# Fighter-jet quadcopter: product brief

**Who and why**
- For beginners of 14 and over who want a radio-controlled quadcopter that looks like a twin-tail fighter jet on the shelf as well as in the air.
- It is flown in living rooms and, in still air, in gardens. It will hit walls and fall. The owner should pick it up and fly on.

**Business**
- 200,000 sets a year.
- Cost ex works: no more than €10 a set.

**Aircraft**
- No more than 230 mm long, 165 mm wide and 55 mm high, standing.
- No more than 60 g ready to fly.
- 3.7 V supply, about 16 W at full throttle.
- Seen from above, nothing that spins reaches the aircraft's outline.
- Still climbs on a half-spent charge.
- Survives a 1 m fall onto a hard floor.

**Flying time and charging**
- At least 10 minutes of flying in one outing, away from a charger.
- Energy store changed by hand, without tools, and impossible to connect the wrong way round.
- Charges from a USB type A port (5 V) within 90 minutes.

**Remote**
- Held in two hands; no more than 145 x 115 x 60 mm over its controls.
- Proportional throttle, yaw, pitch and roll; also trims, take-off, speed, flip and headless mode.
- Runs on household cells from any supermarket.
- Reaches 30 m in the open, in the licence-free 2.4 GHz band.

**Set**
- No more than 200 g with the remote's cells, without packaging, to keep postage down.
- The owner can replace a damaged propeller at home with what is in the box.

Choice of processes and suppliers is open.

---

**Four rotors in the outline of a jet**

Mass decides most of this aircraft, and the outline decides where lift can go. The usual square of four rotors needs two openings abreast at the front. With 45 mm openings that is over 90 mm of width before any rim, where a jet's shoulders should be about 60 mm wide. A diamond suits a delta: one rotor in the forward fuselage, one in each wing, one between the tails. I place the axes at y = -46 and +46 on the centreline and at x = ±38, y = 2 in the wings. Like-turning rotors stand opposite each other, so speeding up one pair against the other gives yaw.

The propellers are 41 mm across in 45 mm openings, which leaves 2 mm at the tips. In front of each wing opening 5.8 mm of material remains. A 55 mm opening would leave 0.8 mm, and scaling the whole aircraft up to restore the rim makes it about 172 mm wide and 244 mm long, both over the limit.

Each rotor is driven directly by a brushed coreless motor, 7 x 16 mm with a 1 mm shaft. Brushless motors would last longer, but each needs a six-switch bridge, so 24 power switches where brushed motors need four. At €10 a set that settles it. I estimate 0.8 mN m at 36,000 rpm for about 20 g of lift; the motor gives that at 1.1 A and peaks at 2 mN m. Four motors draw 4.4 A, and 4.4 x 3.7 = 16 W.

**A soft skin on a hard cross**

A hollow ABS airframe is my first thought. The planform, less its openings, covers about 76 cm². Two 1 mm skins weigh 7.6 x 2 x 1.05 = 16 g before nose and fins, a quarter of the lift on a half-spent battery. Foam weighs far less and takes the knocks, but can't hold a motor. So I split the jobs: a foam body gives shape, rim and legs, and an ABS cross frame carries motors, board and battery.

The body is polypropylene beads, fused by steam in a mould that parts at the wings' underside. Wings, fins, dummy exhausts and three legs come out in one piece, which at 200,000 a year beats gluing cut sheets. In return the rotor openings have draft both ways from the parting, the wing tips are 3.4 mm thick, and the bevelled edges stay blunt. The canopy is a separate ABS moulding, painted silver.

The frame is a board house of 24 x 38 mm with four arms, 6 mm wide, all with 1 mm walls and open at the bottom. The belly cover, also ABS, closes them. Motors go into their pods from below and stop under a shoulder, so thrust pushes each can against plastic and not out of its fit. The pod grips the can on three ribs, 6.91 mm across for a 7 mm can, and is slit so that it springs open. The lower end of each can stands in a vented cup of the cover. A peg there, 0.15 mm from the motor's end, backs it when somebody presses on a propeller.

The propellers are moulded in polypropylene. A 0.97 mm bore on the 1 mm shaft holds by press alone, so a damaged one pulls off and a spare of each hand goes in the box.

**Energy for ten minutes**

One double-size cell would add another 9.7 g and take the aircraft to about 62 g, over the limit. Two small batteries, flown in turn, avoid that. Each holds a 330 mAh lithium polymer cell, good for 9.9 A. Two 300 mAh cells of 7.5 x 20 x 30 mm would last only about 9 minutes at 80% drain. So the cell measures 8 x 20 x 31 mm, 10% more in volume and charge, and is made to size, which 400,000 a year allow. The lid leaves it 0.5 mm to swell.

Inside the fuselage, a 24.4 mm wide battery would leave 3.3 mm of foam on each side of the 31 mm island between the wing openings. So it hangs flat under the frame; on edge it would add about 11 mm and break the height limit. Its middle sits 10 mm behind the frame's, to balance the long nose.

The battery lifts into the bay and slides 4.8 mm forward onto four ledges, until two side latches catch. The plug's shroud reaches 4.2 mm into the case, so a battery lifted in at the right place clears it by 0.6 mm. Offered too far forward, the lugs meet the ledges first. Bevelled corners key the plug. Case and lid are ABS, welded by ultrasound.

**Board and leads**

The flight board is four-layer FR4, 21 x 35 x 0.8 mm, on two dowels and two screws placed so that it seats only one way. Each arm's motor and lamp leads run in its channel, 4 mm wide and 3 mm deep, to one keyed four-pole plug under the board.

**The remote**

Three AAA cells give 4.5 V. AA cells would add about 34 g and take the set to some 217 g. The cells lie side by side across the back; nesting the third behind the other two would add 9 mm and make the remote 62 mm deep. Two ABS shells with 1.5 mm walls hold one board, which carries two bought stick units, nine switches and the cell contacts, so no cell wires are needed. Key caps sit loose on their switches and are trapped by their rims. The polypropylene thumb sticks are trapped the same way by their domes. A raised block at the top gives the aerial wire room to lie straight. The contacts are nickel-plated spring steel, stamped from strip.

**Putting it together**

1. With the frame upside down, glue in the lamps and the barometer's foam pad, and press in the motors.
2. Fit the soldered flight board, drive its two screws and push in the four arm plugs.
3. Drop the button into the belly cover, close the frame and drive eight screws.
4. Glue on the body, then the canopy, and press on the propellers.
5. For the remote, put the thumb sticks and shoulder keys on the soldered board, lay the other keys in the front shell, screw the board in and close the back.

The belly cover's screws stay reachable from below, so the electronics can be serviced without tearing foam. One thing I accept: each motor shares its plug with a lamp glued into the arm, so changing a motor means freeing the lamp or soldering.

**Against the brief**

- Aircraft size, 230 x 165 x 55 mm: met, 207.5 x 146 x 46.4 mm.
- Aircraft mass, 60 g: met by estimate, 46 g in light bead foam and 52 g if the foam is three times as dense. I judge by the heavier.
- Set mass, 200 g: not shown yet. I estimate 183 g, or 189 g with the denser foam, so a complete set has to be weighed.
- 3.7 V, 16 W: met.
- Spinning parts inside the outline: met. The closest place is between the exhausts, where the blade tips stay 5.5 mm inside.
- Climb on a half-spent charge: to be tested. I expect 65 g of lift at 32,000 rpm, less about 8% because the arms cover that share of each disc. About 60 g against 52 g is a thin margin, so foam density must be controlled.
- Ten minutes: on the limit by estimate, and still to be tested. With the arms' 8% made good, 52 g needs 52 / 0.92 = 56.5 g of lift. Four motors lift 80 g on 4.4 A, so the hover takes about 3.1 A, and board and lamps take another 0.07 A. At a sensible 80% drain the two batteries last 2 x 0.8 x 0.33 Ah / 3.17 A = 0.167 h, or 10.0 minutes, with nothing to spare. The 330 mAh is scaled by volume, so the maker's samples have to show it, and a worn pair will fall short. So the body must keep to the light foam: at 46 g the same sum gives 11.2 minutes.
- Battery changed by hand, keyed: met.
- Charging in 90 minutes: to be tested. A lead with one plug and 0.3 A would take over two hours for the two in turn. So the lead has two plugs and charges both at once at 0.35 A each: 0.33 Ah / 0.35 A is 57 minutes, with the tail of the charge still to be timed. That takes a port that gives 0.7 A, such as USB 3.0 with its 0.9 A. A USB 2.0 port's 0.5 A is too little: 0.33 Ah / 0.25 A is 79 minutes before the tail. This stays open: either the buyer agrees that the box asks for 0.7 A, or the lead needs switching chargers, which at 90% efficiency turn 0.5 A at 5 V into 0.3 A at 3.7 V for each battery, and must be timed anew. With the cells at 3.7 V the lead turns (5 - 3.7) x 0.7 = 0.9 W into heat, so how warm its grip gets has to be measured too.
- 1 m fall and hits against walls: to be tested.
- Remote size, 145 x 115 x 60 mm: met, about 128 x 103 x 53 mm over tilted sticks and door screw.
- Controls and household cells: met, with two two-way sticks, keys for four trims, power, take-off, speed, flip and headless mode, and AAA cells.
- 30 m reach, within the 2.4 GHz band: to be tested.
- Home propeller change: met, one spare of each hand.
- €10: not costed; suppliers' prices have to be added up before release. Brushed motors, the one-piece foam body, loose keys and board-mounted contacts serve it.

Weak spots remain. Toward the wing tips the blades turn about 5 mm above the skin, so the rim keeps walls away but not fingers. A finger-tight grid would eat into the 8 g of lift that the climb has to spare, so there is none and the hazard stays open. Box and manual must warn to keep fingers, hair and faces away until the rotors stand still, and before any sale a blade's strike at full speed has to be tested on a dummy finger. If it would injure, the blades must be softer, or a grid and stronger motors must come. The battery's thumb lip hangs 1.2 mm above the floor, so a hard landing that squashes the legs reaches it; if it cracks in the fall test, the legs must grow, and 8.6 mm of height is free. Brushes wear, and the motors' life has yet to be measured. The centre of mass should lie within 1.5 mm of the centre of thrust, but that needs weighing.

design.py (build123d, millimetres) builds the pieces and their assembly, and ends with product, the parts list, where each made piece names the folder of its shop programs. Its other words: bodies: what moves as one, the first standing still; joins: how the copies of a body hold; joints: a tree, each at 0 in the pose drawn; holds_by: the pair that keeps a setting, or hand, or load; lifted: off the floor for this move; flexible: thin and springy; followers: pushed along until they touch; cables: drawn only; order: each copy with the way it comes from, and how far; show: about six seconds of the product at work; beside: lies by the product; yearly: how many are made in a year; spec: the ratings, loads, sizes and flows of such a product; drives: what moves each axis; balances: it walks, flies, swims or balances. Part 1 of 3:

FILE: design.py
"""Fighter-jet toy quadcopter with its battery, remote and spares. The nose points to -y."""

import functools
import math

from build123d import *


DRAFT = 1  # on plastic walls
FOAM_DRAFT = 3
ON_FLOOR = (Align.CENTER, Align.CENTER, Align.MIN)

# Rotors: a diamond
ROTOR_X, ROTOR_Y, WING_ROTOR_Y = 38, 46, 2
ROTORS = {  # place, direction of its arm from the middle, blade angle at rest
    "front": ((0, -ROTOR_Y), 270, 92),
    "left": ((ROTOR_X, WING_ROTOR_Y), 0, -3),
    "rear": ((0, ROTOR_Y), 90, 17),
    "right": ((-ROTOR_X, WING_ROTOR_Y), 180, 12),
}
OPENING_D = 45

# Foam body
WING_Z = 23.5  # underside of the wings, and the mould's parting
INTAKE, SHOULDER, WING_ROOT = (21, -77), (29.5, -57), (31, -39)
TIP_FRONT, TIP_REAR, WING_NOTCH = (73, -6.8), (71, 22), (32, 37.5)
TAIL_FRONT, TAIL_REAR, TAIL_END = (46.5, 51), (46.5, 68.5), (28, 76)
TAIL_NOTCH = [(21, 69), (13, 69), (9, 72)]  # between boom and exhaust
PLANFORM = [(8, -71), INTAKE, SHOULDER, WING_ROOT, TIP_FRONT, TIP_REAR, WING_NOTCH, TAIL_FRONT, TAIL_REAR, TAIL_END, (24, 72), *TAIL_NOTCH]
CROWN_X = (0, 12, 23, 33, 50, 80)
CROWN = [  # y, and the height of the back at each CROWN_X
    (-84, (30, 29.6, 28.2, 27.2, 26.9, 26.9)),
    (-58, (32, 31.6, 30, 27.9, 27, 26.9)),
    (-30, (34, 33.6, 31.6, 28.8, 27.4, 26.9)),
    (0, (35.5, 35, 32.6, 30, 27.8, 26.9)),
    (24, (35, 34.3, 31.8, 29, 27.4, 26.9)),
    (50, (31, 30.6, 29.2, 27.7, 27, 26.9)),
    (82, (27.2, 27.2, 27.1, 27, 26.9, 26.9)),
]
EDGE_Z, EDGE_BEVEL = 26, 20  # leading and trailing edges are bevelled from this height; blunt enough for the foam to fill
CHINE_Z = WING_Z + 0.3
NOSE = [  # y, half width, top, underside
    (-130.5, 0.8, 24.8, 22.8),
    (-129.6, 1.8, 26.2, 22),
    (-126, 3.2, 27.8, 21.2),
    (-119, 5.2, 29.8, 20.2),
    (-109, 7.4, 32, 19),
    (-97, 9.3, 33.8, 18.2),
    (-83, 10.7, 34.8, 17.6),
    (-65, 11.6, 35, 17.2),
]
EXHAUST_X = 8.5
EXHAUST = [(58, 7.8, 32, 16.4), (68, 7.5, 31.8, 16.8), (76, 6.2, 30.4, 18)]
BOOM_X = 26.5
BOOM = [(36, 2.5, 26, 22.5), (50, 3.8, 29.6, 21), (66, 4, 29.6, 21), (74, 3.4, 28.4, 21.6), (77, 2, 26.4, 22.4)]
EXHAUST_MOUTH, INTAKE_DEPTH = (3.4, 3.2, 1.5), 1.5  # half width, half height and depth of the dummy mouths
INTAKE_MOUTH = [(12.5, 20.5), (17.5, 20), (18.8, WING_Z), (18.8, 27), (12.5, 27.8)]
FIN = [  # z, middle x, thickness, leading y, trailing y
    (WING_Z + 1, 27.2, 6, 37.5, 68),
    (34, 27.8, 5.6, 41.5, 65),
    (42, 28.2, 4.6, 46.5, 62.5),
    (45.2, 28.3, 3.6, 50.5, 60.5),
    (46.4, 28.3, 1.8, 53.5, 58.5),
]
CHEEK_Z = 18  # underside of the intakes
CHEEK = [(8, -70), (19, -75), (26.5, -56), (27, -35), (14, -16)]
CHEEK_WALL = 3.6  # behind the front opening
KEEL = [(27, -34), (25, 0), (22.5, 25), (10, 34)]  # flat seat of the frame
KEEL_FLANK = 30
LEGS = [(0, -80), (28, 29), (-28, 29)]
LEG_TOP_D, LEG_FOOT_D = 8, 4.6
FOAM_PLAY = 0.2

# Canopy
CANOPY_Z, CANOPY_WALL = 31.5, 1
CANOPY = [  # y, half width, height
    (-100.5, 1.6, 1.4), (-99.6, 3.2, 2.4), (-97.5, 4.9, 3.5), (-93.5, 6.3, 4.8), (-87, 7.1, 6), (-80, 7.2, 6.8), (-74.5, 7, 7), (-71.5, 6.4, 6.7), (-69.8, 5.4, 5.9),
]
CANOPY_PEGS, PEG_D, PEG_DEPTH = [(0, -87), (0, -74.5)], 1.8, 4

# Propeller: hub, and blade sections by radius
PROP_PITCH = 22
HUB_D, HUB_STEM_D, HUB_H, BLADE_Z = 6, 4, 7.4, 3.4
BLADE = [(2, 2.6, 1.2), (4.5, 3.2, 1.1), (8, 5.4, 0.9), (12, 7, 0.85), (15.5, 6.8, 0.85), (18.5, 5.4, 0.85), (19.9, 3.4, 0.8), (20.5, 1.4, 0.75)]  # radius, width in plan, thickness
BLADE_STEEPEST, BLADE_CAMBER, BLADE_LAND, BLADE_SECTIONS = 30, 0.05, 0.3, 16  # the land is what is left of both edges
AEROFOIL = [(-1, 0), (-0.6, 0.8), (-0.2, 1), (0.3, 1), (0.75, 0.8), (1, 0)]  # from trailing to leading edge: share of the thickness above the land
HUB_BORE, HUB_BORE_DEPTH = 0.97, 3.6  # pressed on the 1 mm shaft

# Motor: coreless 7 x 16, with a 1 mm shaft
MOTOR_D, MOTOR_L, MOTOR_NOSE_D, MOTOR_CAP_SUNK = 7, 16, 2.5, 0.4
SHAFT_D, SHAFT_OUT = 1, 5
MOTOR_Z = 27.5  # its front face
PROP_Z = MOTOR_Z + SHAFT_OUT - HUB_BORE_DEPTH
MOTOR_LEAD_D, MOTOR_LEAD_Y = 0.8, 1.4

# Frame
WALL = 1
SEAM_Z, ARM_Z, ARM_W = 17, 21, 6
POD_D, POD_SHOULDER = 9.6, 1.4
POD_BORE, POD_SLIT, POD_EYE_D = MOTOR_D - 0.09, 1.4, 4.4  # slit from end to end, the pod springs open round the can (0.4% strain) and lets its heat out
POD_RIB_W, POD_RELIEF = 0.6, 0.1  # the can is gripped by three straight ribs; between them the wall stands back and has draft
SWELL_W, SWELL_REACH, SWELL_Z, SWELL_SLOPE, SWELL_R = 7.8, 12.7, 26.2, 20, 1.5  # the pod swells toward its arm; the height is that on the motor's axis
POD_SCREW_AT = 8.8  # from the motor's axis, in the swelling: it holds the cup to its pod
HOUSE_W, HOUSE_L, HOUSE_R, HOUSE_Z = 24, 38, 3, 26.5  # round the flight board
COVER_SCREWS = [(x, y) for x in (-18, 18) for y in (-20, 23.5)]  # unequal fore and aft, so that their bosses enter the body one way only
COVER_SCREW, COVER_BOSS_D, COVER_BOSS_Z = (1.7, 5), 3.8, 24
SMALL_SCREW, SMALL_BOSS_D = (1.4, 4), 3  # at the pods and the flight board
LAMP_D, LAMP_H, LAMP_FLANGE_D, LAMP_FROM_ROTOR, LAMP_Z = 3, 3.8, 3.8, 14.8, ARM_Z - WALL - 1
LAMP_LEG, LAMP_LEG_PITCH, LAMP_LEAD_D = 1.2, 2.54, 0.5
PILOT, LEAD_IN = 0.8, 0.3  # pilot hole as a share of a tapping screw; chamfer at bores

# Flight board
BOARD_W, BOARD_L, BOARD_R, BOARD_T, BOARD_Z = 21, 35, 1.5, 0.8, 20.5
BOARD_SCREWS, BOARD_POSTS = [(7.5, -11), (-7.5, 11)], [(-7.5, -11), (7.5, 13)]  # a dowel on each post: the board seats one way only
BOARD_HOLE_D, BOARD_POST_D, DOWEL_D, DOWEL_HOLE_D = 1.6, 2, 1, 1.2
ARM_SOCKETS = {"front": 6, "left": 7, "rear": 13.7, "right": 6.7}  # under the board, this far from its middle
ARM_SOCKET, ARM_SOCKET_BACK, ARM_PLUG, ARM_PLUG_DROP, ARM_POLE_PITCH = (4.5, 6.6, 1.4), 2, (3.3, 5.2, 1.25), 1.55, 1.2  # Pico-EZmate, four poles
FLIGHT_AERIAL, AERIAL_D = (1.8, 15.3), 0.8  # pad of a quarter-wave wire
BAROMETER, BAROMETER_PAD, PAD_R, PAD_SEAT_Z = (-7.3, 5.5), (6, 6, 2), 1, 23.7  # foam, squeezed 27% on the sensor
BUTTON, BUTTON_Z, BUTTON_D, BUTTON_FLANGE_D, BUTTON_PROUD, BUTTON_PLAY = (7.2, -15.8), 5.2, 3, 4, 1.2, 0.4
SWITCH_BODY, SWITCH_H, SWITCH_KNOB_D, SWITCH_TRAVEL = (3, 2.5, 1.2), 1.6, 1.5, 0.2
PLUG, PLUG_BODY, PIN_D, PIN_PITCH, PIN_Z, PIN_HOLE_D = (-6, -15.9), (6, 3.4), 1, 3, 11.4, 1.3
SHROUD, SHROUD_DEPTH, SHROUD_PLAY, PIN_SUNK = (7.8, 5.6, 4.4), 3.6, 0.1, 0.3  # it stands round the pins, and beyond their tips

# Battery module; its own y runs back from its front wall, its z is the aircraft's
BATTERY_W, BATTERY_L, BATTERY_R, BATTERY_Y, BATTERY_DRAFT, BATTERY_EDGE_R = 24.4, 46, 2.2, -12.8, 2, 1.5
BATTERY_Z, LID_SEAT_Z, RAIL_Z, RAIL_T, RAIL_SHORT = 2.6, 12.9, 15.8, 0.9, 1.4
LID_SEAT_W, LID_PLAY, WELD_RIDGE = 0.6, 0.1, (0.4, 0.3)  # ledge inside each rail; foot and height of the energy director
LID_Z = LID_SEAT_Z + WELD_RIDGE[1]  # the lid stands on its ridge, as it does before the horn melts that down
VENT, VENT_COLUMNS, VENT_PITCH, VENT_FIELDS = (1.2, 3), 8, (2.5, 4.2), (9.5, 25)
THUMB_PANEL, THUMB_PANEL_Y = (17, 9.5, 0.3), 37.7  # sunk between the vents and the lip
GRIP_LIP, GRIP_DIP = (1.4, 1.4), 1  # thickness and height of the thumb lip; its hollow
LUGS, LUG, BATTERY_SLIDE, RAMP_H, RAMP = (7, 22), (1.2, 4.4, 1.2), 4.8, 0.6, 30  # lugs and ledges each have a ramp
LATCH_Y, LATCH_GAP, LATCH_T, LATCH_H = 30, 1, 1.1, 7  # one each side; 3 N from finger and thumb, below the catches, frees them
BARB, BARB_L, BARB_LEAD = 0.8, 2.4, 30  # its back is square
CELL, CELL_BOARD, CELL_Y, TAPE = (20, 28, 8), (18.5, 4.5, 3.6), 11.7, (16, 11, 0.5)  # pouch cell 802031; the welded lid leaves it 0.5 to swell
CELL_Z = BATTERY_Z + WALL + THUMB_PANEL[2] + TAPE[2]
SOCKET_NOSE, SOCKET_FLANGE, SOCKET_Y, SOCKET_KEY, SLEEVE_D, CELL_LEAD_D = (6.2, 4.8, 3), (7.6, 2), 0.8, 0.9, 1.7, 1.5
SOCKET_REAR, PORT_W, PORT_L = SOCKET_Y + SOCKET_NOSE[1] + SOCKET_FLANGE[1], SHROUD[0] + 0.4, 4.4  # the port takes the plug's shroud

# Belly cover
COVER_Z, CUP_Z, CHUTE_REACH, PEG_UNDER_MOTOR_D, PEG_PLAY = SEAM_Z - WALL, 7.5, 6.9, 1.6, 0.15
CUP_VENT_D, CUP_VENT_AT, ARM_RIB, TONGUE_H, TONGUE_FROM_ROTOR = 1.4, 2.2, (0.9, 1.5), 0.6, 18
BAY_PLAY, BAY_Z, BAY_END_Y, PROW_Z = 0.2, 11.5, 16.5, 8
BAY_X = BATTERY_W / 2 + LUG[0] + BAY_PLAY
CATCH, EAR_W = (1.5, 2.4, 3.5), 7
CATCH_AT = (BATTERY_W / 2 + LATCH_GAP + LATCH_T + BAY_PLAY + CATCH[0] / 2, BATTERY_Y + LATCH_Y + BARB_L + 0.15 + CATCH[1] / 2)

# Remote: x across, y up its face, z out of the face; the shells meet at z = 0
SHELL_WALL, FACE_Z, BACK_Z, SHELL_ROUND = 1.5, 11, -11, 7
SHOULDER_SLOPE, TOP_Y = 6, 89
GRIP_X, GRIP_R = 45.5, 12
OUTLINE = [((14, TOP_Y), 30), ((57, TOP_Y - 43 * math.tan(math.radians(SHOULDER_SLOPE))), 21), ((65.5, 38), 110), ((59, 0), 16), ((35.5, 0), GRIP_R), ((27, 23), 9)]  # corner, radius
MAST = (13, 9.5, 103, 3.5, -7)  # raised block round the aerial: half widths at foot and top, top y, front and back z
MAST_COLLAR = (16.5, 1.5, 6, -8.5)  # round its foot: half width, height, front and back z
CHIN_X, CHIN_Y, CHIN_Z = 29, 8, 3  # the cell box shows under the arch
STICKS, STICK_TILT, GATE, GATE_R = [(-37.5, 60), (37.5, 60)], 25, 18.4, 5  # each stands in a square gate
BEZEL_D, BEZEL_H, BEZEL_CROWN, BEZEL_GROOVE = 34, 1.4, 3.6, (27, 1, 0.5)  # a ring, and inside it a dome; between them a groove: across, wide, deep
DOME_R, DOME_WALL, DOME_RIM, STICK_POST_D = 12.4, 1.1, 3, 5.2  # heights of a thumb stick count from its pivot
STICK_CAP_D, STICK_CAP_Z, STICK_TOP_Z, STICK_DISH = 14, 18.6, 22, 1
SMALL_KEYS, SMALL_KEY_D = [(-13.5, 56), (13.5, 56), (-13.5, 45.5), (13.5, 45.5), (0, 34.3)], 6  # four trims and power
LARGE_KEYS, LARGE_KEY_D = [(-23, 34.3), (23, 34.3)], 10  # take-off and headless mode
KEY_PROUD, KEY_H, KEY_PLAY, KEY_TRAVEL = 1.6, 6, 0.25, 0.25
KEY_RIM, KEY_RIM_H, SHOULDER_RIM_H, PLUNGER_PLAY = 0.7, 2.5, 1.7, 0.15  # a key sits loose on its switch, trapped by its rim
SHOULDER_KEY, SHOULDER_KEY_ALONG, SHOULDER_KEY_PROUD = (19, 7, 6), 17.5, 2.4
REMOTE_LAMP, REMOTE_LAMP_Z = (0, 67), 7.4

# Inside the remote
PANEL_Z, PANEL_T = -4.5, 1.6  # top of its board
PANEL = [(27, 13.5), (27, 26.5), (31, 30.5), (50, 40), (50, 73), (40, 80.5), (23, 82.5), (21, 75)]
PANEL_SCREWS, SHELL_SCREWS, DOOR_SCREW = [(-11, 31), (11, 31), (-19, 69), (19, 69)], [(-46, 17), (46, 17), (-14, 80), (14, 80)], (0, 48.8)
REMOTE_SCREW, REMOTE_PILOT_DEPTH, REMOTE_BOSS_D, REMOTE_HOLE_D, WELL_D, SPIGOT = (2.2, 6.5), 5.6, 4.6, 2.5, 4.8, 1
PANEL_SCREW, BOSS_FLOOR_Z, SHELL_BOSS_Z, DOOR_BOSS_D = (2.2, 13), FACE_Z - 1.2, 3.7, 5.4  # every boss is cored down to the wall
TACT_W, TACT_BODY_H, TACT_H, TACT_KNOB_D, TACT_PINS = 6, 3.5, 13, 3.5, (6.5, 4.5)  # tactile switch 6 x 6
SIDE_TACT_AXIS, SIDE_TACT_FRONT, SIDE_TACT_REACH, SIDE_TACT_LUGS = 4, 2.6, 8.35, (7, 2.5)
STICK_BASE, STICK_PIVOT, STICK_SHAFT_D, STICK_SHAFT_L, STICK_FLAT, STICK_PRESS = (13, 13, 8.5), 5, 3, 12, 1, 0.1
STICK_PINS = [(8, y) for y in (-2.5, 0, 2.5)] + [(x, -8) for x in (-2.5, 0, 2.5)]
STICK_LUGS = [(x, y) for x in (-5, 5) for y in (-5, 5)]
LEG_HOLE_D, TAG_HOLE_D = 1.1, 1.3
BUZZER, REMOTE_AERIAL = (0, 57.5), (-8, 73)
AAA_D, AAA_L, AAA_PITCH, AAA_Y, AAA_Z, CELL_RIB_X = 10.3, 44.3, 10.7, 29, -16.5, 19  # three IEC R03 cells
AAA_ROWS = (AAA_Y - AAA_PITCH, AAA_Y, AAA_Y + AAA_PITCH)
BOX_TOP_Y, BOX_Z, BOX_WALL, DOOR_TONGUES, DOOR_TONGUE_W, DOOR_SLIDE = 47, -26.5, 1.8, (-12, 12), 8, 1.8
TONGUE_PLAY, DOOR_EAR_W = 0.25, 8
CONTACT_X, CONTACT_W, CONTACT_T, CONTACT_R, CONTACT_TAG, CONTACT_TAG_PITCH = 25.2, 4, 0.2, 0.8, (1.1, 2.8), 2.1
CONTACT_H, CONTACT_LEAN, CONTACT_TAIL, CONTACT_STOP = 17.6, 8, 55, 0.4  # a hairpin; its tail turns back at that angle and ends short of its back
CONTACT_FREE = 14  # degrees, or 1.5 mm at the crest: 2.6 N and 710 MPa on these cells, 1.7 N on the shortest
CELL_GUIDE_X, CELL_GUIDE_T, CELL_GUIDE_RAMP = 22.8, 1.7, 2  # a rib beside each contact leads the cell's end past its fold

# Where the loose things of the set lie: x, y and heading
REMOTE_AT, SPARE_BATTERY_AT = (-221.5, -47, 36), (-149.3, -175, 35)
SPARE_A_AT, SPARE_B_AT = (-112.5, -97.5, 60), (-88.5, -132, 93)
SCREWDRIVER_AT, SCREWDRIVER = (-96.5, -138, 1.5), (7, 52, 2, 38)  # handle across and long, blade across and long
USB_AT, USB_GRIP, CHARGE_PLUGS_AT, CHARGE_PLUG = (-76, -123, 185), (15, 17, 7), [(-62, -138, 175), (-48, -136, 170)], (9, 11, 5.4)
USB_CORD_D, USB_CORDS = 1.8, [  # places and headings of each cord's loop, one inside the other
    [((-75.5, -92), (0, 1)), ((-67.5, -84), (1, 0)), ((-59.5, -92), (0, -1))],
    [((-86, -86), (-0.2, 1)), ((-74, -70), (1, 0)), ((-54, -90), (0.2, -1))],
]


def level(z):
    return Plane.XY.offset(z)


def station(y):
    """A cross-section plane: x across, z up."""
    return Plane.XZ.offset(-y)


def both_sides(half):
    """The whole outline from its half at +x."""
    return [*half, *[(-x, y) for x, y in reversed(half) if x]]


def drafted(outline, z0, z1, angle):
    """A prism of that anticlockwise outline at z0 whose sides lean in toward z1."""
    points = [Vector(p) for p in outline]
    inward = [Vector(0, 0, 1).cross(b - a).normalized() for a, b in zip(points, points[1:] + points[:1])]
    step = abs(z1 - z0) * math.tan(math.radians(angle))
    moved = [p + (m + n) * (step / (1 + m.dot(n))) for p, m, n in zip(points, inward[-1:] + inward, inward)]
    return Solid.make_loft([level(z) * Wire.make_polygon(ring) for z, ring in ((z0, points), (z1, moved))], ruled=True)


def evenly(rows, count):
    """Rows at even steps on smooth curves through the given ones, since a loft through uneven sections bulges."""
    steps = [math.dist(a, b) for a, b in zip(rows, rows[1:])]
    rates = [[(v - u) / step for u, v in zip(a, b)] for a, b, step in zip(rows, rows[1:], steps)]
    slopes = [rates[0], *([2 * p * q / (p + q) if p * q > 0 else 0 for p, q in zip(a, b)] for a, b in zip(rates, rates[1:])), rates[-1]]
    out = []
    for i in range(count):
        run, k = i * sum(steps) / (count - 1), 0
        while k < len(steps) - 1 and run > steps[k]:
            run, k = run - steps[k], k + 1
        t, step = run / steps[k], steps[k]
        out.append([(1 - t) ** 2 * ((1 + 2 * t) * a + t * step * p) + t * t * ((3 - 2 * t) * b + (t - 1) * step * q) for a, b, p, q in zip(rows[k], rows[k + 1], slopes[k], slopes[k + 1])])
    return out


def arch(x, z, half_width, rise, full=0.88):
    """One half of a rounded section, from side to side; it leans in from its feet."""
    return Edge.make_bezier((x - half_width, z), (x - full * half_width, z + rise * 4 / 3), (x + full * half_width, z + rise * 4 / 3), (x + half_width, z))


def pod_shape(rows, count, x=0):
    """A fuselage-like solid along y, with a chine along each side."""
    return Solid.make_loft([station(y) * Wire([arch(x, CHINE_Z, half, top - CHINE_Z), arch(x, CHINE_Z, half, under - CHINE_Z, 0.75)]) for y, half, top, under in evenly(rows, count)])


def canopy_shape(inset=0.0, sunk=0.0):
    """The canopy's dome, smaller by inset, and reaching below its seat by sunk."""
    middle, reach = (CANOPY[0][0] + CANOPY[-1][0]) / 2, (CANOPY[-1][0] - CANOPY[0][0]) / 2
    sections = []
    for y, half, high in evenly(CANOPY, 18):
        half, high = max(half - inset, half / 2), max(high - inset, high / 2)
        foot = CANOPY_Z - sunk
        sections.append(station(middle + (y - middle) * (1 - inset / reach)) * Wire([arch(0, foot, half, high + sunk), Edge.make_line((-half, foot), (half, foot))]))
    return Solid.make_loft(sections)


def airframe_deck():
    """Wings, back and tailplanes: the planform under one crowned skin."""
    sections = []
    for y, heights in CROWN:
        crest = [Vector(x, z) for x, z in both_sides(list(zip(CROWN_X, heights))[::-1])]
        skin = Edge.make_spline(crest, parameters=[-p.X for p in crest])
        floor = Wire.make_polygon([crest[-1], (-CROWN_X[-1], 0), (CROWN_X[-1], 0), crest[0]], close=False)
        sections.append(station(y) * Wire([skin, *floor.edges()]))
    with BuildPart() as deck:
        add(drafted(both_sides(PLANFORM), WING_Z, WING_Z + 13, FOAM_DRAFT))
        add(Solid.make_loft(sections), mode=Mode.INTERSECT)
        for a, b in ((WING_ROOT, TIP_FRONT), (TIP_REAR, WING_NOTCH), (WING_NOTCH, TAIL_FRONT)):
            along = Vector(b) - Vector(a)
            with BuildPart(mode=Mode.PRIVATE) as bevel:
                with BuildSketch(Plane((*a, EDGE_Z), x_dir=(-along.Y, along.X, 0), z_dir=along)):
                    rise = math.tan(math.radians(EDGE_BEVEL))
                    Polygon((-1, -rise), (14, 14 * rise), (-1, 14 * rise), align=None)
                extrude(amount=1.5 * along.length, both=True)
                split(bisect_by=Plane.YZ.offset(WING_ROOT[0] + 0.5))
                split(bisect_by=Plane((0, WING_NOTCH[1], 0), z_dir=(0, 1 if b == TAIL_FRONT else -1, 0)))
            add([bevel.part, bevel.part.mirror(Plane.YZ)], mode=Mode.SUBTRACT)
    return deck.part


def airframe_belly():
    """The intakes' cheeks and the keel that the frame lies on."""
    with BuildPart() as belly:
        with BuildSketch(level(WING_Z)):
            Polygon(*both_sides([PLANFORM[0], INTAKE, SHOULDER, WING_ROOT, (18, -14)]), align=None)
        with BuildSketch(level(CHEEK_Z)):
            Polygon(*both_sides(CHEEK), align=None)
        loft(ruled=True)
        with BuildSketch(level(CHEEK_Z)):
            with Locations((0, -11)):
                Rectangle(80, 40)
            with Locations(ROTORS["front"][0]):
                Circle(OPENING_D / 2 + CHEEK_WALL, mode=Mode.SUBTRACT)
        extrude(amount=WING_Z - CHEEK_Z, mode=Mode.SUBTRACT)
        add(drafted(both_sides(KEEL), WING_Z, ARM_Z, KEEL_FLANK))
    return belly.part


def fin_shape():
    with BuildPart() as fin:
        for z, x, thick, front, rear in evenly(FIN, 12):
            with BuildSketch(level(z)):
                with Locations((x, (front + rear) / 2)):
                    Ellipse(thick / 2, (rear - front) / 2)
        loft()
    return fin.part


@functools.cache
def make_body():
    with BuildPart() as body:
        add(airframe_deck())
        add(airframe_belly())
        add(pod_shape(NOSE, 28))
        for side in (-1, 1):
            add(pod_shape(EXHAUST, 4, side * EXHAUST_X))
            add(pod_shape(BOOM, 14, side * BOOM_X))
        add([fin_shape(), fin_shape().mirror(Plane.YZ)])
        with BuildPart(mode=Mode.PRIVATE) as leg:
            Cone(LEG_FOOT_D / 2, LEG_TOP_D / 2, WING_Z + 1, align=ON_FLOOR)
            fillet(leg.edges().sort_by(Axis.Z)[0], 1)
        with Locations(*LEGS):
            add(leg.part)
        # rotor openings, drafted both ways from the parting
        with BuildPart(mode=Mode.PRIVATE) as opening:
            flare = 20 * math.tan(math.radians(DRAFT))
            with BuildSketch(Plane.XZ):
                Polygon((0, WING_Z - 20), (OPENING_D / 2 + flare, WING_Z - 20), (OPENING_D / 2, WING_Z), (OPENING_D / 2 + flare, WING_Z + 20), (0, WING_Z + 20), align=None)
            revolve(axis=Axis.Z)
        for place, arm, _ in ROTORS.values():
            add(Pos(*place) * Rot(0, 0, arm + 180) * opening.part, mode=Mode.SUBTRACT)
        # dummy intakes and exhausts
        for side in (-1, 1):
            half, high, deep = EXHAUST_MOUTH
            with BuildSketch(station(EXHAUST[-1][0])):
                with Locations((side * EXHAUST_X, WING_Z + 0.7)):
                    Ellipse(half, high)
            extrude(amount=deep, mode=Mode.SUBTRACT)
            with BuildSketch(station(INTAKE[1] - 1)):
                Polygon(*[(side * x, z) for x, z in INTAKE_MOUTH[::side]], align=None)
            mouth = extrude(amount=-10, mode=Mode.PRIVATE)
            lip = Vector(side * INTAKE[0], INTAKE[1]) - Vector(side * PLANFORM[0][0], PLANFORM[0][1])
            add(mouth.split(Plane((side * INTAKE[0], INTAKE[1] + 2 * INTAKE_DEPTH, 0), z_dir=(side * lip.Y, -side * lip.X, 0))), mode=Mode.SUBTRACT)
        # seat and peg holes of the canopy
        seat = canopy_shape(-FOAM_PLAY).faces().sort_by(Axis.Z)[0]
        extrude(seat, amount=10, dir=(0, 0, 1), mode=Mode.SUBTRACT)
        with Locations((0, CANOPY[-1][0], CANOPY_Z)):  # it runs out into the front opening
            Box(2 * (CANOPY[-2][1] + FOAM_PLAY), 8, 10, align=ON_FLOOR, mode=Mode.SUBTRACT)
        with Locations(*[(x, y, CANOPY_Z - PEG_DEPTH - 0.5) for x, y in CANOPY_PEGS]):
            Cone(PEG_D / 2, PEG_D / 2 + 0.15, PEG_DEPTH + 0.5, align=ON_FLOOR, mode=Mode.SUBTRACT)
        # room for the frame: board house, screw bosses and front arm
        with BuildSketch(level(SEAM_Z)):
            RectangleRounded(HOUSE_W + 2 * FOAM_PLAY, HOUSE_L + 2 * FOAM_PLAY, HOUSE_R + FOAM_PLAY)
        extrude(amount=HOUSE_Z - SEAM_Z, taper=DRAFT, mode=Mode.SUBTRACT)
        with Locations(*[(x, y, ARM_Z) for x, y in COVER_SCREWS]):
            Cone(COVER_BOSS_D / 2 + 0.15, COVER_BOSS_D / 2, COVER_BOSS_Z - ARM_Z + 0.5, align=ON_FLOOR, mode=Mode.SUBTRACT)
        with BuildSketch(level(SEAM_Z)):
            with Locations((0, -ROTOR_Y / 2)):
                Rectangle(ARM_W + 2 * FOAM_PLAY, 12)
        extrude(amount=ARM_Z - SEAM_Z, taper=DRAFT, mode=Mode.SUBTRACT)
    return body.part


def make_canopy():
    with BuildPart() as canopy:
        add(canopy_shape())
        add(canopy_shape(CANOPY_WALL, 0.3), mode=Mode.SUBTRACT)
        for x, y in CANOPY_PEGS:
            roof = CANOPY_Z + next(high for at, _, high in CANOPY if at == y) - CANOPY_WALL / 2
            with Locations((x, y, CANOPY_Z - PEG_DEPTH)):
                Cone(PEG_D / 2 - 0.1, PEG_D / 2 + 0.1, roof - CANOPY_Z + PEG_DEPTH, align=ON_FLOOR)
    return canopy.part


def blade_line(radius, width, hand, places=(-1, 0, 1)):
    """Points on the camber line of a blade section, as (y, z), from trailing (-1) to leading edge (1); hand is 1 for anticlockwise."""
    slope = min(PROP_PITCH / (2 * math.pi * radius), math.tan(math.radians(BLADE_STEEPEST)))
    return [(hand * k * width / 2, BLADE_Z + k * slope * width / 2 + (1 - k * k) * BLADE_CAMBER * width) for k in places]


def propeller(hand):
    places, shares = zip(*AEROFOIL)
    with BuildPart() as blade:
        for radius, width, thick in evenly(BLADE, BLADE_SECTIONS):
            line, depths = blade_line(radius, width, hand, places), [BLADE_LAND + share * (thick - BLADE_LAND) for share in shares]
            upper, lower = ([Vector(y, z + way * t / 2) for (y, z), t in zip(line, depths)] for way in (1, -1))
            with BuildSketch(Plane.YZ.offset(radius)):
                with BuildLine():
                    add(Edge.make_spline(upper, parameters=places))
                    Line(upper[-1], lower[-1])
                    add(Edge.make_spline(lower, parameters=places))
                    Line(lower[0], upper[0])
                make_face()
        loft()
    with BuildPart() as prop:
        with BuildSketch(Plane.XZ) as hub:
            Polygon((0, HUB_BORE_DEPTH), (HUB_BORE / 2, HUB_BORE_DEPTH), (HUB_BORE / 2, LEAD_IN), (HUB_BORE / 2 + LEAD_IN, 0), (HUB_STEM_D / 2, 0),
                    (HUB_D / 2, BLADE_Z - 1.4), (HUB_D / 2, HUB_H), (0, HUB_H), align=None)
            fillet(hub.vertices().group_by(Axis.Y)[-1].sort_by(Axis.X)[-1], 2.4)
        revolve(axis=Axis.Z)
        with PolarLocations(0, 2):
            add(blade.part)
    return prop.part


def make_propeller_a():
    """Turns clockwise, seen from above."""
    return propeller(-1)


def make_propeller_b():
    return propeller(1)


def at_rotor(name):
    """Origin on the floor under that rotor; its arm runs in along -x."""
    place, arm, _ = ROTORS[name]
    return Pos(*place) * Rot(0, 0, arm)


def reach(name):
    """Along its arm, from that rotor to the middle."""
    return ROTOR_Y if name in CLOCKWISE else ROTOR_X


def at_socket(name):
    """On the flight board's underside, at the socket of that arm; x points out along the arm."""
    return at_rotor(name) * Pos(ARM_SOCKETS[name] - reach(name), 0, BOARD_Z)


def lean(height, angle=DRAFT):
    return height * math.tan(math.radians(angle))


def post(d, z0, z1, angle=DRAFT):
    """A round boss or core pin, d across at z0, drafted toward z1."""
    height = abs(z1 - z0)
    pin = Solid.make_cone(d / 2, d / 2 - lean(height, angle), height) if angle else Solid.make_cylinder(d / 2, height)
    return Plane((0, 0, z0), x_dir=(1, 0, 0), z_dir=(0, 0, z1 - z0)) * pin


def tapered(outline, height, angle=DRAFT):
    """That face pulled up, or down if the height is negative, with draft on its sides."""
    way = Vector(0, 0, math.copysign(1, height))
    prism = Solid.extrude(outline, way * abs(height))
    return prism.draft(prism.faces().filter_by(Axis.Z, reverse=True), Plane(outline.center(), z_dir=way), angle) if angle else prism


def block(x0, x1, y0, y1, z0, z1, radius=0.0, angle=DRAFT):
    """A rib, wall or pocket with that outline at z0, drafted toward z1."""
    with BuildSketch(level(z0), mode=Mode.PRIVATE) as outline:
        with Locations(((x0 + x1) / 2, (y0 + y1) / 2)):
            RectangleRounded(abs(x1 - x0), abs(y1 - y0), radius) if radius else Rectangle(abs(x1 - x0), abs(y1 - y0))
    return tapered(outline.sketch.face(), z1 - z0, angle)


def pilot_hole(screw_d, z0, z1):
    """For a tapping screw that enters at z0."""
    r, way = round(PILOT * screw_d, 2) / 2, math.copysign(1, z1 - z0)
    with BuildPart(mode=Mode.PRIVATE) as hole:
        with BuildSketch(Plane.XZ):
            Polygon((0, z0), (r + LEAD_IN, z0), (r, z0 + way * LEAD_IN), (r - lean(abs(z1 - z0), 0.7), z1), (0, z1), align=None)
        revolve(axis=Axis.Z)
    return hole.part


def pod_hull(inset=0.0):
    with BuildPart(mode=Mode.PRIVATE) as pod:
        add(post(POD_D - 2 * inset, SEAM_Z, MOTOR_Z + WALL - inset))
        fillet(pod.edges().sort_by(Axis.Z)[-1], POD_SHOULDER - inset)
    return pod.part


def swelling_plan(z0, z1, inset=0.0):
    half = SWELL_W / 2 - inset
    return block(inset - SWELL_REACH, 3 - inset, -half, half, z0, z1, half - 0.3)


def swelling(inset=0.0):
    """From the pod down to its arm, smaller by inset."""
    roof = Plane((0, 0, SWELL_Z), z_dir=(-math.tan(math.radians(SWELL_SLOPE)), 0, 1)).offset(-inset)
    with BuildPart(mode=Mode.PRIVATE) as swell:
        add(swelling_plan(SEAM_Z, MOTOR_Z + WALL, inset))
        split(bisect_by=roof, keep=Keep.BOTTOM)
        fillet(swell.faces().sort_by(Axis.Z)[-1].edges(), SWELL_R - inset)
    return swell.part


def frame_hull(inset=0.0):
    """Board house, arms and their swellings, smaller by inset."""
    with BuildPart() as hull:
        w, l, arm = HOUSE_W / 2 - inset, HOUSE_L / 2 - inset, ARM_W / 2 - inset
        add(block(-w, w, -l, l, SEAM_Z, HOUSE_Z - inset, HOUSE_R - inset))
        for name in ROTORS:
            add(at_rotor(name) * block(-reach(name), 0, -arm, arm, SEAM_Z, ARM_Z - inset))
            add(at_rotor(name) * swelling(inset))
    return hull.part


def barometer_seat(inset=0.0):
    """A step in the roof of the board house that carries the pad, smaller by inset."""
    (x, y), half = BAROMETER, BAROMETER_PAD[0] / 2 + 0.2 - inset
    return block(inset + 0.4 - HOUSE_W / 2, x + half, y - half, y + half, HOUSE_Z, PAD_SEAT_Z + inset)


@functools.cache
def make_frame():
    channel_z, ceiling, board_top = ARM_Z - WALL, HOUSE_Z - WALL, BOARD_Z + BOARD_T
    with BuildPart() as seat:  # the motor goes in from below and stops under the shoulder
        add(post(POD_BORE + 2 * POD_RELIEF, MOTOR_Z, SEAM_Z, -DRAFT / 2))
        with PolarLocations(POD_BORE / 2, 3, start_angle=60):
            add(block(-1, 1, -POD_RIB_W / 2, POD_RIB_W / 2, MOTOR_Z, SEAM_Z, angle=0.6), mode=Mode.SUBTRACT)
        with BuildSketch(Plane.XZ):
            r, eye = POD_BORE / 2, POD_EYE_D / 2
            Polygon((0, SEAM_Z), (r + LEAD_IN, SEAM_Z), (r, ARM_Z), (r, MOTOR_Z), (eye, MOTOR_Z), (eye, MOTOR_Z + 2), (0, MOTOR_Z + 2), align=None)
        revolve(axis=Axis.Z)
        add(block(0, POD_D, -POD_SLIT / 2, POD_SLIT / 2, SEAM_Z, MOTOR_Z + 2, angle=DRAFT / 2))
    with BuildPart() as pod_boss:
        add(Pos(-POD_SCREW_AT, 0) * post(SMALL_BOSS_D + 0.2, SWELL_Z, SEAM_Z, 0.7))
        add(swelling(WALL / 2), mode=Mode.INTERSECT)
    pod_walls = [at_rotor(name) * post(POD_BORE + 2 * POD_RELIEF + 2.2 * WALL, MOTOR_Z + WALL, channel_z + 0.2, DRAFT / 2) for name in ROTORS]
    with BuildPart() as frame:
        add(frame_hull())
        for name in ROTORS:
            add(at_rotor(name) * pod_hull())
        for x, y in COVER_SCREWS:
            add(Pos(x, y) * post(COVER_BOSS_D + 0.1, SEAM_Z, COVER_BOSS_Z))
            add(Pos(x, y) * Rot(0, 0, math.degrees(math.atan2(y, x))) * block(-12, -1, -0.6, 0.6, SEAM_Z, ARM_Z))
        add(frame_hull(WALL).cut(*pod_walls), mode=Mode.SUBTRACT)
        add(barometer_seat())
        add(barometer_seat(WALL), mode=Mode.SUBTRACT)
        for name in ROTORS:
            add(at_rotor(name) * seat.part, mode=Mode.SUBTRACT)
            add(at_rotor(name) * pod_boss.part)
            add(at_rotor(name) * Pos(-POD_SCREW_AT, 0) * pilot_hole(SMALL_SCREW[0], SEAM_Z, ARM_Z), mode=Mode.SUBTRACT)
            add(at_rotor(name) * Pos(-LAMP_FROM_ROTOR, 0, LAMP_Z) * Solid.make_cylinder(LAMP_D / 2 + 0.05, 5), mode=Mode.SUBTRACT)
        for x, y in BOARD_SCREWS:
            add(Pos(x, y) * post(SMALL_BOSS_D + 0.15, ceiling, board_top))
            add(Pos(x, y) * pilot_hole(SMALL_SCREW[0], board_top, ceiling), mode=Mode.SUBTRACT)
        with Locations(*BOARD_POSTS):
            add(post(BOARD_POST_D, ceiling, board_top))
            add(post(DOWEL_D, board_top, BOARD_Z, 0))
            add(post(DOWEL_D, BOARD_Z, BOARD_Z - LEAD_IN, 30))
        for x, y in COVER_SCREWS:
            add(Pos(x, y) * pilot_hole(COVER_SCREW[0], SEAM_Z, COVER_BOSS_Z - WALL), mode=Mode.SUBTRACT)
    return frame.part


def cover_hollows(inset=0.0):
    """Motor cups with their wire chutes, and the prow round plug and button, smaller by inset."""
    with BuildPart() as cup:
        add(post(POD_D - 2 * inset, SEAM_Z, CUP_Z + inset, DRAFT / 2))
        add(block(-CHUTE_REACH + inset, 0, inset - ARM_W / 2, ARM_W / 2 - inset, SEAM_Z, CUP_Z + inset, 2 - inset))
        fillet(cup.faces().sort_by(Axis.Z)[0].edges(), 1.4 - inset)
    x = BAY_X + WALL - inset
    prow = block(-x, x, inset - HOUSE_L / 2, BATTERY_Y - BAY_PLAY - inset, SEAM_Z, PROW_Z + inset, 1.6 - inset)
    return [prow, *[at_rotor(name) * cup.part for name in ROTORS]]


def bay_ledges():
    """Extent of each ledge that a lug of the battery slides onto: x from and to, y from and to."""
    return [(side * (BATTERY_W / 2 + BAY_PLAY), side * BAY_X, BATTERY_Y + y - LUG[1] / 2, BATTERY_Y + y + LUG[1] / 2) for side in (-1, 1) for y in LUGS]


LEDGE_Z = RAIL_Z - LUG[2] - 0.1
PLUG_SLOT = (PLUG[0] - PORT_W / 2 - 0.1, PLUG[0] + PORT_W / 2 + 0.1, PLUG[1], PLUG[1] + PLUG_BODY[1] / 2 + SHROUD[1] + 0.4)


def ramped(x0, x1, end, nose, face, back):
    """A lug or ledge from y = end to nose and z = back to face, with a ramp at the nose of its face."""
    run = math.copysign(RAMP_H / math.tan(math.radians(RAMP)), nose - end)
    with BuildPart(mode=Mode.PRIVATE) as lug:
        with BuildSketch(Plane.YZ.offset(x0)):
            Polygon((end, back), (nose, back), (nose, face - math.copysign(RAMP_H, face - back)), (nose - run, face), (end, face), align=None)
        extrude(amount=abs(x1 - x0), dir=(x1 - x0, 0, 0))
    return lug.part


@functools.cache
def make_belly_cover():
    motor_end = MOTOR_Z - MOTOR_L
    with BuildPart() as cover:
        half = BAY_X + WALL
        add(block(-half, half, -HOUSE_L / 2, HOUSE_L / 2 + 1, SEAM_Z, COVER_Z, 1.6))
        for name in ROTORS:
            root, channel = (HOUSE_L / 2 if name in CLOCKWISE else half) - WALL / 2 - reach(name), ARM_W / 2 - WALL
            add(at_rotor(name) * block(-reach(name), 0, -ARM_W / 2, ARM_W / 2, SEAM_Z, COVER_Z))
            add(at_rotor(name) * swelling_plan(SEAM_Z, COVER_Z))
            for side in (-1, 1):  # two ribs carry the cup's load to its screw
                add(at_rotor(name) * block(root, -POD_D / 2, side * (channel - 0.2), side * (channel - 0.15 + ARM_RIB[0]), COVER_Z, COVER_Z - ARM_RIB[1]))
            # a tongue in each arm locates the cover
            add(at_rotor(name) * block(root + WALL, -TONGUE_FROM_ROTOR, 0.15 - channel, channel - 0.15, SEAM_Z, SEAM_Z + TONGUE_H, angle=20))
        with BuildSketch(level(COVER_Z)):
            for x, y in COVER_SCREWS:
                with Locations(Pos(x, y) * Rot(0, 0, math.degrees(math.atan2(y, x)))):
                    SlotCenterPoint((-5, 0), (0, 0), EAR_W)
            with Locations(*[(side * CATCH_AT[0], CATCH_AT[1] - 3) for side in (-1, 1)]):
                RectangleRounded(4.4, 9, 1)
        extrude(amount=WALL)
        add(cover_hollows())
        for side in (-1, 1):  # battery bay: side walls, and a catch for each latch
            add(block(side * BAY_X, side * half, BATTERY_Y - 2, BAY_END_Y, SEAM_Z, BAY_Z, angle=DRAFT / 2))
            add(Pos(side * CATCH_AT[0], CATCH_AT[1]) * block(-CATCH[0] / 2, CATCH[0] / 2, -CATCH[1] / 2, CATCH[1] / 2, COVER_Z, COVER_Z - CATCH[2], 0.3, DRAFT / 2))
        for x0, x1, y0, y1 in bay_ledges():  # each is formed through a window, and is so deep that a battery offered too far forward stops short of the plug
            add(ramped(x0, x1 + math.copysign(0.5, x1), y0, y1, LEDGE_Z, BAY_Z))
            add(block(x0 - math.copysign(0.4, x0), x1 + math.copysign(0.05, x1), y0 - 0.2, y1 + 0.2, SEAM_Z, LEDGE_Z, angle=0), mode=Mode.SUBTRACT)
        add(cover_hollows(WALL), mode=Mode.SUBTRACT)
        for name in ROTORS:  # each cup clears its can by 0.25 and is screwed to its pod; a peg keeps the motor in, and backs it when a propeller is pressed on
            add(at_rotor(name) * post(POD_D - 2 * (WALL - LEAD_IN), SEAM_Z, SEAM_Z - 2 * LEAD_IN, 45), mode=Mode.SUBTRACT)
            add(at_rotor(name) * post(PEG_UNDER_MOTOR_D, CUP_Z + WALL, motor_end + MOTOR_CAP_SUNK - PEG_PLAY))
            add(at_rotor(name) * Pos(-POD_SCREW_AT, 0) * post(SMALL_SCREW[0] + 0.4, SEAM_Z, COVER_Z, 0), mode=Mode.SUBTRACT)
            with BuildSketch(level(CUP_Z)), Locations(at_rotor(name)), PolarLocations(CUP_VENT_AT, 3):
                Circle(CUP_VENT_D / 2)
            extrude(amount=WALL + 0.5, mode=Mode.SUBTRACT)
        for end in (SEAM_Z, BUTTON_Z + BUTTON_PROUD):  # the button's guide
            add(Pos(*BUTTON) * post(BUTTON_D + 2 * WALL + 0.4, PROW_Z + WALL / 2, end, DRAFT / 2))
        add(Pos(*BUTTON) * post(BUTTON_D + 0.4, SEAM_Z, BUTTON_Z, DRAFT / 2), mode=Mode.SUBTRACT)
        add(block(*PLUG_SLOT, SEAM_Z, PROW_Z + WALL), mode=Mode.SUBTRACT)
        with Locations(*[(x, y, COVER_Z) for x, y in COVER_SCREWS]):
            Cylinder(COVER_SCREW[0] / 2 + 0.15, WALL, align=ON_FLOOR, mode=Mode.SUBTRACT)
    return cover.part


def make_power_button():
    with BuildPart() as button:
        add(post(BUTTON_D + 0.05, SEAM_Z, BUTTON_Z, DRAFT / 2))
        fillet(button.edges().sort_by(Axis.Z)[0], 0.6)
        add(post(BUTTON_FLANGE_D, SEAM_Z, SEAM_Z + WALL))
        add(post(SWITCH_KNOB_D + 0.3, SEAM_Z + WALL, BOARD_Z - SWITCH_H - BUTTON_PLAY))
    return button.part


def make_flight_board():
    with BuildPart() as board:
        with BuildSketch():
            RectangleRounded(BOARD_W, BOARD_L, BOARD_R)
            with Locations(*BOARD_SCREWS):
                Circle(BOARD_HOLE_D / 2, mode=Mode.SUBTRACT)
            with Locations(*BOARD_POSTS):
                Circle(DOWEL_HOLE_D / 2, mode=Mode.SUBTRACT)
            with Locations(PLUG), GridLocations(PIN_PITCH, 0, 2, 1):
                Circle(PIN_HOLE_D / 2, mode=Mode.SUBTRACT)
        extrude(amount=BOARD_T)
    return board.part


def make_barometer_pad():
    with BuildPart() as pad:
        with BuildSketch():
            RectangleRounded(*BAROMETER_PAD[:2], PAD_R)
        extrude(amount=BAROMETER_PAD[2])
    return pad.part


RAIL_X, PORT_Z, SOCKET_Z = BATTERY_W / 2 - RAIL_T, PIN_Z - SHROUD[2] / 2 - 0.2, PIN_Z - SOCKET_NOSE[2] / 2


def battery_room(more=0.0):
    """Inside the case, below the lid's seat; larger by more."""
    w, end = RAIL_X - LID_SEAT_W + more, WALL + 0.2 - more
    with BuildPart(mode=Mode.PRIVATE) as room:
        add(block(-w, w, end, BATTERY_L - end, LID_SEAT_Z, BATTERY_Z + WALL - more, 0.9 + more, DRAFT / 2))
        fillet(room.faces().sort_by(Axis.Z)[0].edges(), 0.5 + more)
    return room.part


def vent_places():
    return [Pos(0, y) * place for y in VENT_FIELDS for place in GridLocations(*VENT_PITCH, VENT_COLUMNS, 3).local_locations]


@functools.cache
def make_battery_case():
    side_x, floor_z = BATTERY_W / 2, BATTERY_Z + WALL
    with BuildPart() as half:  # lugs and sprung latch of one side
        for y in LUGS:
            add(ramped(side_x - 0.5, side_x + LUG[0], y + LUG[1] / 2, y - LUG[1] / 2, RAIL_Z - LUG[2], RAIL_Z))
        x0, x1, root = side_x + LATCH_GAP, side_x + LATCH_GAP + LATCH_T, BATTERY_L - RAIL_SHORT
        lead = (BARB + 0.2) / math.tan(math.radians(BARB_LEAD))
        with BuildSketch(level(RAIL_Z)) as latch:
            Polygon((x0, LATCH_Y), (x1 - 0.2, LATCH_Y), (x1 + BARB, LATCH_Y + lead), (x1 + BARB, LATCH_Y + BARB_L), (x1, LATCH_Y + BARB_L), (x1, root - 0.8),
                    (x1 - 0.8, root), (side_x - 1, root), (side_x - 1, root - 1.3), (x0, root - 1.3), align=None)
            fillet(latch.vertices().sort_by_distance((x0, root - 1.3))[0], 0.4)
        extrude(amount=-LATCH_H, taper=DRAFT / 2)
    with BuildPart() as case:
        add(block(-side_x, side_x, 0, BATTERY_L, RAIL_Z, BATTERY_Z, BATTERY_R, BATTERY_DRAFT))
        fillet(case.faces().sort_by(Axis.Z)[0].edges(), BATTERY_EDGE_R)
        with BuildSketch(station(BATTERY_L - 1.1)):  # thumb lip, hollowed toward its middle
            w, top = side_x - 1.5, BATTERY_Z - GRIP_LIP[1]
            with BuildLine():
                Polyline((-w + 0.3, top), (-w, floor_z + 0.2), (w, floor_z + 0.2), (w - 0.3, top))
                ThreePointArc((w - 0.3, top), (0, top + GRIP_DIP), (-w + 0.3, top))
            make_face()
        extrude(amount=GRIP_LIP[0])
        # the walls stop at the lid's seat, all round; outside it the side walls stand on as rails
        add(block(-RAIL_X, RAIL_X, -1, BATTERY_L + 1, RAIL_Z, LID_SEAT_Z, angle=0), mode=Mode.SUBTRACT)
        for y in (0, BATTERY_L):
            add(block(-BATTERY_W, BATTERY_W, y - RAIL_SHORT, y + RAIL_SHORT, RAIL_Z, LID_SEAT_Z, angle=0), mode=Mode.SUBTRACT)
        add([half.part, half.part.mirror(Plane.YZ)])
        add(block(-RAIL_X, RAIL_X, -1, BATTERY_L + 1, RAIL_Z, LID_SEAT_Z, angle=0), mode=Mode.SUBTRACT)
        add(battery_room(), mode=Mode.SUBTRACT)
        wide, long, deep = THUMB_PANEL
        with Locations((0, THUMB_PANEL_Y)):  # the floor steps up over it, and takes the cell's tape
            add(block(-wide / 2 - WALL, wide / 2 + WALL, -long / 2 - WALL, long / 2 + WALL, floor_z, floor_z + deep, 1, 20))
            add(block(-wide / 2, wide / 2, -long / 2, long / 2, BATTERY_Z, BATTERY_Z + deep, 1, 20), mode=Mode.SUBTRACT)
        rest_y = CELL_Y + CELL_BOARD[1] + 0.4  # a rib under the cell's front end
        add(block(-wide / 2, wide / 2, rest_y, rest_y + WALL, floor_z, CELL_Z))
        with BuildSketch(level(BATTERY_Z)), Locations(*vent_places()):
            SlotOverall(VENT[1], VENT[0], rotation=90)
        extrude(amount=WALL, mode=Mode.SUBTRACT)
        # the socket's flange lies between a bulkhead and a rib
        add(block(0.3 - RAIL_X, 0, PORT_L, PORT_L + WALL + 0.1, floor_z, LID_SEAT_Z, angle=DRAFT / 2))
        with Locations((PLUG[0], 0)):
            add(block(-0.55, 0.55, PORT_L + WALL / 2, SOCKET_REAR + 2, floor_z, LID_SEAT_Z, angle=DRAFT / 2))
            add(block(-SOCKET_NOSE[0] / 2 - 0.1, SOCKET_NOSE[0] / 2 + 0.1, WALL, SOCKET_REAR + 0.05, LID_SEAT_Z, SOCKET_Z, angle=0), mode=Mode.SUBTRACT)
            add(block(-PORT_W / 2 - 0.05, PORT_W / 2 + 0.05, -1, 2, LID_SEAT_Z, PORT_Z), mode=Mode.SUBTRACT)
    return case.part


def make_battery_lid():
    w, (foot, _), slope = RAIL_X - LID_PLAY, WELD_RIDGE, 27
    with BuildPart() as ridge:  # energy director for the ultrasonic weld, over the ledges and the end walls
        add(block(0.05 - w, w - 0.05, 0.45, BATTERY_L - 0.45, LID_Z, LID_SEAT_Z, 1.2, slope))
        add(block(0.05 + foot - w, w - 0.05 - foot, 0.45 + foot, BATTERY_L - 0.45 - foot, LID_Z, LID_SEAT_Z, 1.2 - foot, -slope), mode=Mode.SUBTRACT)
    with BuildPart() as lid:
        add(block(-w, w, 0.1, BATTERY_L - 0.1, LID_Z, LID_Z + WALL, 1.2))
        add(ridge.part)
        add(block(-1.4, -0.3, WALL + 0.25, PORT_L - 0.05, LID_Z, LID_Z - 1.3, angle=4))  # locates it between front wall and bulkhead
        add(block(PLUG[0] - PORT_W / 2, PLUG[0] + PORT_W / 2, -1, PORT_L, LID_Z + WALL, LID_SEAT_Z, angle=0), mode=Mode.SUBTRACT)
    return lid.part


def make_cell_tape():
    with BuildPart() as tape:
        with BuildSketch():
            RectangleRounded(*TAPE[:2], PAD_R)
        extrude(amount=TAPE[2])
    return tape.part


# Bought parts of the aircraft


def make_motor_can():
    with BuildPart() as can:
        with Locations((0, 0, -MOTOR_L)):
            Cylinder(MOTOR_D / 2, MOTOR_L, align=ON_FLOOR)
        fillet(can.edges().group_by(Axis.Z)[-1], 0.4)
        Cylinder(MOTOR_NOSE_D / 2, 0.5, align=ON_FLOOR)
        with Locations((0, 0, -MOTOR_L)):
            Cylinder(MOTOR_D / 2 - 0.5, 2 * MOTOR_CAP_SUNK, mode=Mode.SUBTRACT)
        with Locations((0, 0, 3 - MOTOR_L)):
            Cylinder(SHAFT_D / 2 + 0.03, MOTOR_L, align=ON_FLOOR, mode=Mode.SUBTRACT)
    return can.part


def make_motor_shaft():
    with BuildPart() as shaft:
        with Locations((0, 0, 3 - MOTOR_L)):
            Cylinder(SHAFT_D / 2, SHAFT_OUT + MOTOR_L - 3, align=ON_FLOOR)
        chamfer(shaft.edges().group_by(Axis.Z)[-1], 0.1)
    return shaft.part


def lamp(leg):
    """A low 3 mm LED with its legs clipped to that length."""
    with BuildPart() as led:
        Cylinder(LAMP_D / 2, LAMP_H, align=ON_FLOOR)
        fillet(led.edges().sort_by(Axis.Z)[-1], 1.4)
        Cylinder(LAMP_FLANGE_D / 2, 1, align=ON_FLOOR)
        with Locations((0, 0, -leg)), GridLocations(LAMP_LEG_PITCH, 0, 2, 1):
            Box(0.5, 0.5, leg, align=ON_FLOOR)
    return led.part


def make_lamp():
    return lamp(LAMP_LEG)

def make_power_switch():
    with BuildPart() as switch:
        Box(*SWITCH_BODY, align=ON_FLOOR)
        Box(4, 1.4, 0.3, align=ON_FLOOR)
        with Locations((0, 0, SWITCH_BODY[2] - 0.4 - SWITCH_TRAVEL)):
            Cylinder(SWITCH_KNOB_D / 2 + 0.05, 1, align=ON_FLOOR, mode=Mode.SUBTRACT)
    return switch.part


def make_power_switch_knob():
    with BuildPart() as knob:
        with Locations((0, 0, SWITCH_BODY[2] - 0.4)):
            Cylinder(SWITCH_KNOB_D / 2, SWITCH_H - SWITCH_BODY[2] + 0.4, align=ON_FLOOR)
    return knob.part


def keyed(grow=0.0):
    """Section of the socket's nose: two bevelled corners let it into the shroud one way only."""
    w, h = SOCKET_NOSE[0] / 2 + grow, SOCKET_NOSE[2] / 2 + grow
    return Face(Wire.make_polygon([(-w, -h), (w, -h), (w, h - SOCKET_KEY), (w - SOCKET_KEY, h), (SOCKET_KEY - w, h), (-w, h - SOCKET_KEY)]))


def shroud():
    """It starts at y = 0, and its mouth has a lead-in."""
    with BuildPart(mode=Mode.PRIVATE) as hood:
        Box(*SHROUD, align=(Align.CENTER, Align.MIN, Align.CENTER))
        with BuildSketch(station(SHROUD[1])):
            add(keyed(SHROUD_PLAY))
        extrude(amount=SHROUD_DEPTH, mode=Mode.SUBTRACT)
        chamfer(hood.faces().sort_by(Axis.Y)[-1].inner_wires()[0].edges(), 0.4)
    return hood.part


def make_plug_pin():
    """Round wire, bent from the board toward the battery."""
    top = BOARD_Z + BOARD_T + 1.2
    with BuildPart() as pin:
        with BuildLine(Plane.YZ) as wire:
            FilletPolyline((0, top), (0, PIN_Z), (PLUG_BODY[1] / 2 + SHROUD[1] - PIN_SUNK, PIN_Z), radius=1.2)
        with BuildSketch(level(top)):
            Circle(PIN_D / 2)
        sweep(path=wire.line)
        chamfer(pin.faces().sort_by(Axis.Y)[-1].edges(), 0.2)
    return pin.part


def make_battery_plug():
    """Raised right-angle header with a shroud."""
    foot = PIN_Z - SHROUD[2] / 2
    with BuildPart() as plug:
        with Locations((0, 0, foot)):
            Box(*PLUG_BODY, BOARD_Z - foot, align=ON_FLOOR)
        add(Pos(0, PLUG_BODY[1] / 2, PIN_Z) * shroud())
        with GridLocations(PIN_PITCH, 0, 2, 1):
            add(make_plug_pin(), mode=Mode.SUBTRACT)
    return plug.part


def make_socket_sleeve():
    with BuildPart() as sleeve:
        with BuildSketch(station(SOCKET_REAR)):
            Circle(SLEEVE_D / 2)
        extrude(amount=SOCKET_REAR - SOCKET_Y - LEAD_IN)
        with BuildSketch(station(PORT_L)):
            Circle(PIN_D / 2)
        extrude(amount=PORT_L, mode=Mode.SUBTRACT)
    return sleeve.part


def make_battery_socket():
    with BuildPart() as socket:
        with BuildSketch(station(SOCKET_Y)):
            add(keyed())
        extrude(amount=-SOCKET_NOSE[1])
        chamfer(socket.faces().sort_by(Axis.Y)[0].edges(), LEAD_IN)
        with Locations((0, SOCKET_REAR - SOCKET_FLANGE[1] / 2, 0)):
            Box(*SOCKET_FLANGE, SOCKET_NOSE[2])
        for d, deep in ((PIN_D + 0.3, SOCKET_REAR), (SLEEVE_D, SOCKET_REAR - SOCKET_Y - LEAD_IN)):
            with BuildSketch(station(SOCKET_REAR)), GridLocations(PIN_PITCH, 0, 2, 1):
                Circle(d / 2)
            extrude(amount=deep, mode=Mode.SUBTRACT)
    return socket.part


ARM_PLUG_X = 0.8 - ARM_SOCKET_BACK  # its back, in the socket


def arm_plug_body(tight=0.0):
    """A slot beside the middle keys it."""
    long, wide, high = ARM_PLUG
    with BuildPart(mode=Mode.PRIVATE) as plug:
        with Locations((ARM_PLUG_X + long / 2, 0, -ARM_PLUG_DROP)):
            Box(long + tight, wide + tight, high, align=ON_FLOOR)
        with Locations((ARM_PLUG_X, ARM_POLE_PITCH, -ARM_PLUG_DROP)):
            Box(1.2, 0.5, high, align=ON_FLOOR, mode=Mode.SUBTRACT)
    return plug.part


def make_arm_plug():
    """It is pushed into its socket from below; its four leads leave along +x."""
    with BuildPart() as plug:
        add(arm_plug_body(0.03))
        chamfer(plug.faces().sort_by(Axis.Z)[-1].edges(), 0.15)
    return plug.part


def make_arm_socket():
    with BuildPart() as socket:
        with Locations((-ARM_SOCKET_BACK, 0, 0)):
            Box(*ARM_SOCKET, align=(Align.MIN, Align.CENTER, Align.MAX))
        add(arm_plug_body(), mode=Mode.SUBTRACT)
        add(block(1, ARM_SOCKET[0], -2.25, 2.25, ARM_PLUG[2] - ARM_PLUG_DROP, -ARM_PLUG_DROP, angle=0), mode=Mode.SUBTRACT)
    return socket.part


def make_cell():
    """Pouch with its protection board under tape at the front."""
    with BuildPart() as cell:
        with Locations((0, CELL_BOARD[1] + CELL[1] / 2, CELL[2] / 2)):
            Box(*CELL)
        fillet(cell.edges().filter_by(Axis.Y), 1.8)
        with Locations((0, CELL_BOARD[1] / 2, CELL[2] / 2)):
            Box(*CELL_BOARD)
    return cell.part


def tapping_screw(d, length):
    """Pan head with a cross recess; the head bears on z = 0."""
    with BuildPart() as screw:
        with BuildSketch(Plane.XZ):
            Polygon((0, -length), (0.1 * d, -length), (d / 2, 0.8 * d - length), (d / 2, 0), (0.95 * d, 0), (0.95 * d, 0.48 * d), (0.66 * d, 0.83 * d), (0, 0.83 * d), align=None)
        revolve(axis=Axis.Z)
        with Locations((0, 0, 0.83 * d)):
            Box(d, 0.2 * d, 0.8 * d, mode=Mode.SUBTRACT)
            Box(0.2 * d, d, 0.8 * d, mode=Mode.SUBTRACT)
    return screw.part


def make_board_screw():
    return tapping_screw(*SMALL_SCREW)


def make_pod_screw():
    return tapping_screw(*SMALL_SCREW)


def make_cover_screw():
    return tapping_screw(*COVER_SCREW)


# The remote


def remote_outline(inset=0.0):
    corners = both_sides([corner for corner, _ in OUTLINE][::-1])
    radii = [radius for _, radius in OUTLINE][::-1]
    with BuildSketch(mode=Mode.PRIVATE) as outline:
        with BuildLine():
            FilletPolyline(*corners, radius=radii + radii[::-1], close=True)
        make_face()
        if inset:
            offset(amount=-inset)
    return outline.face()
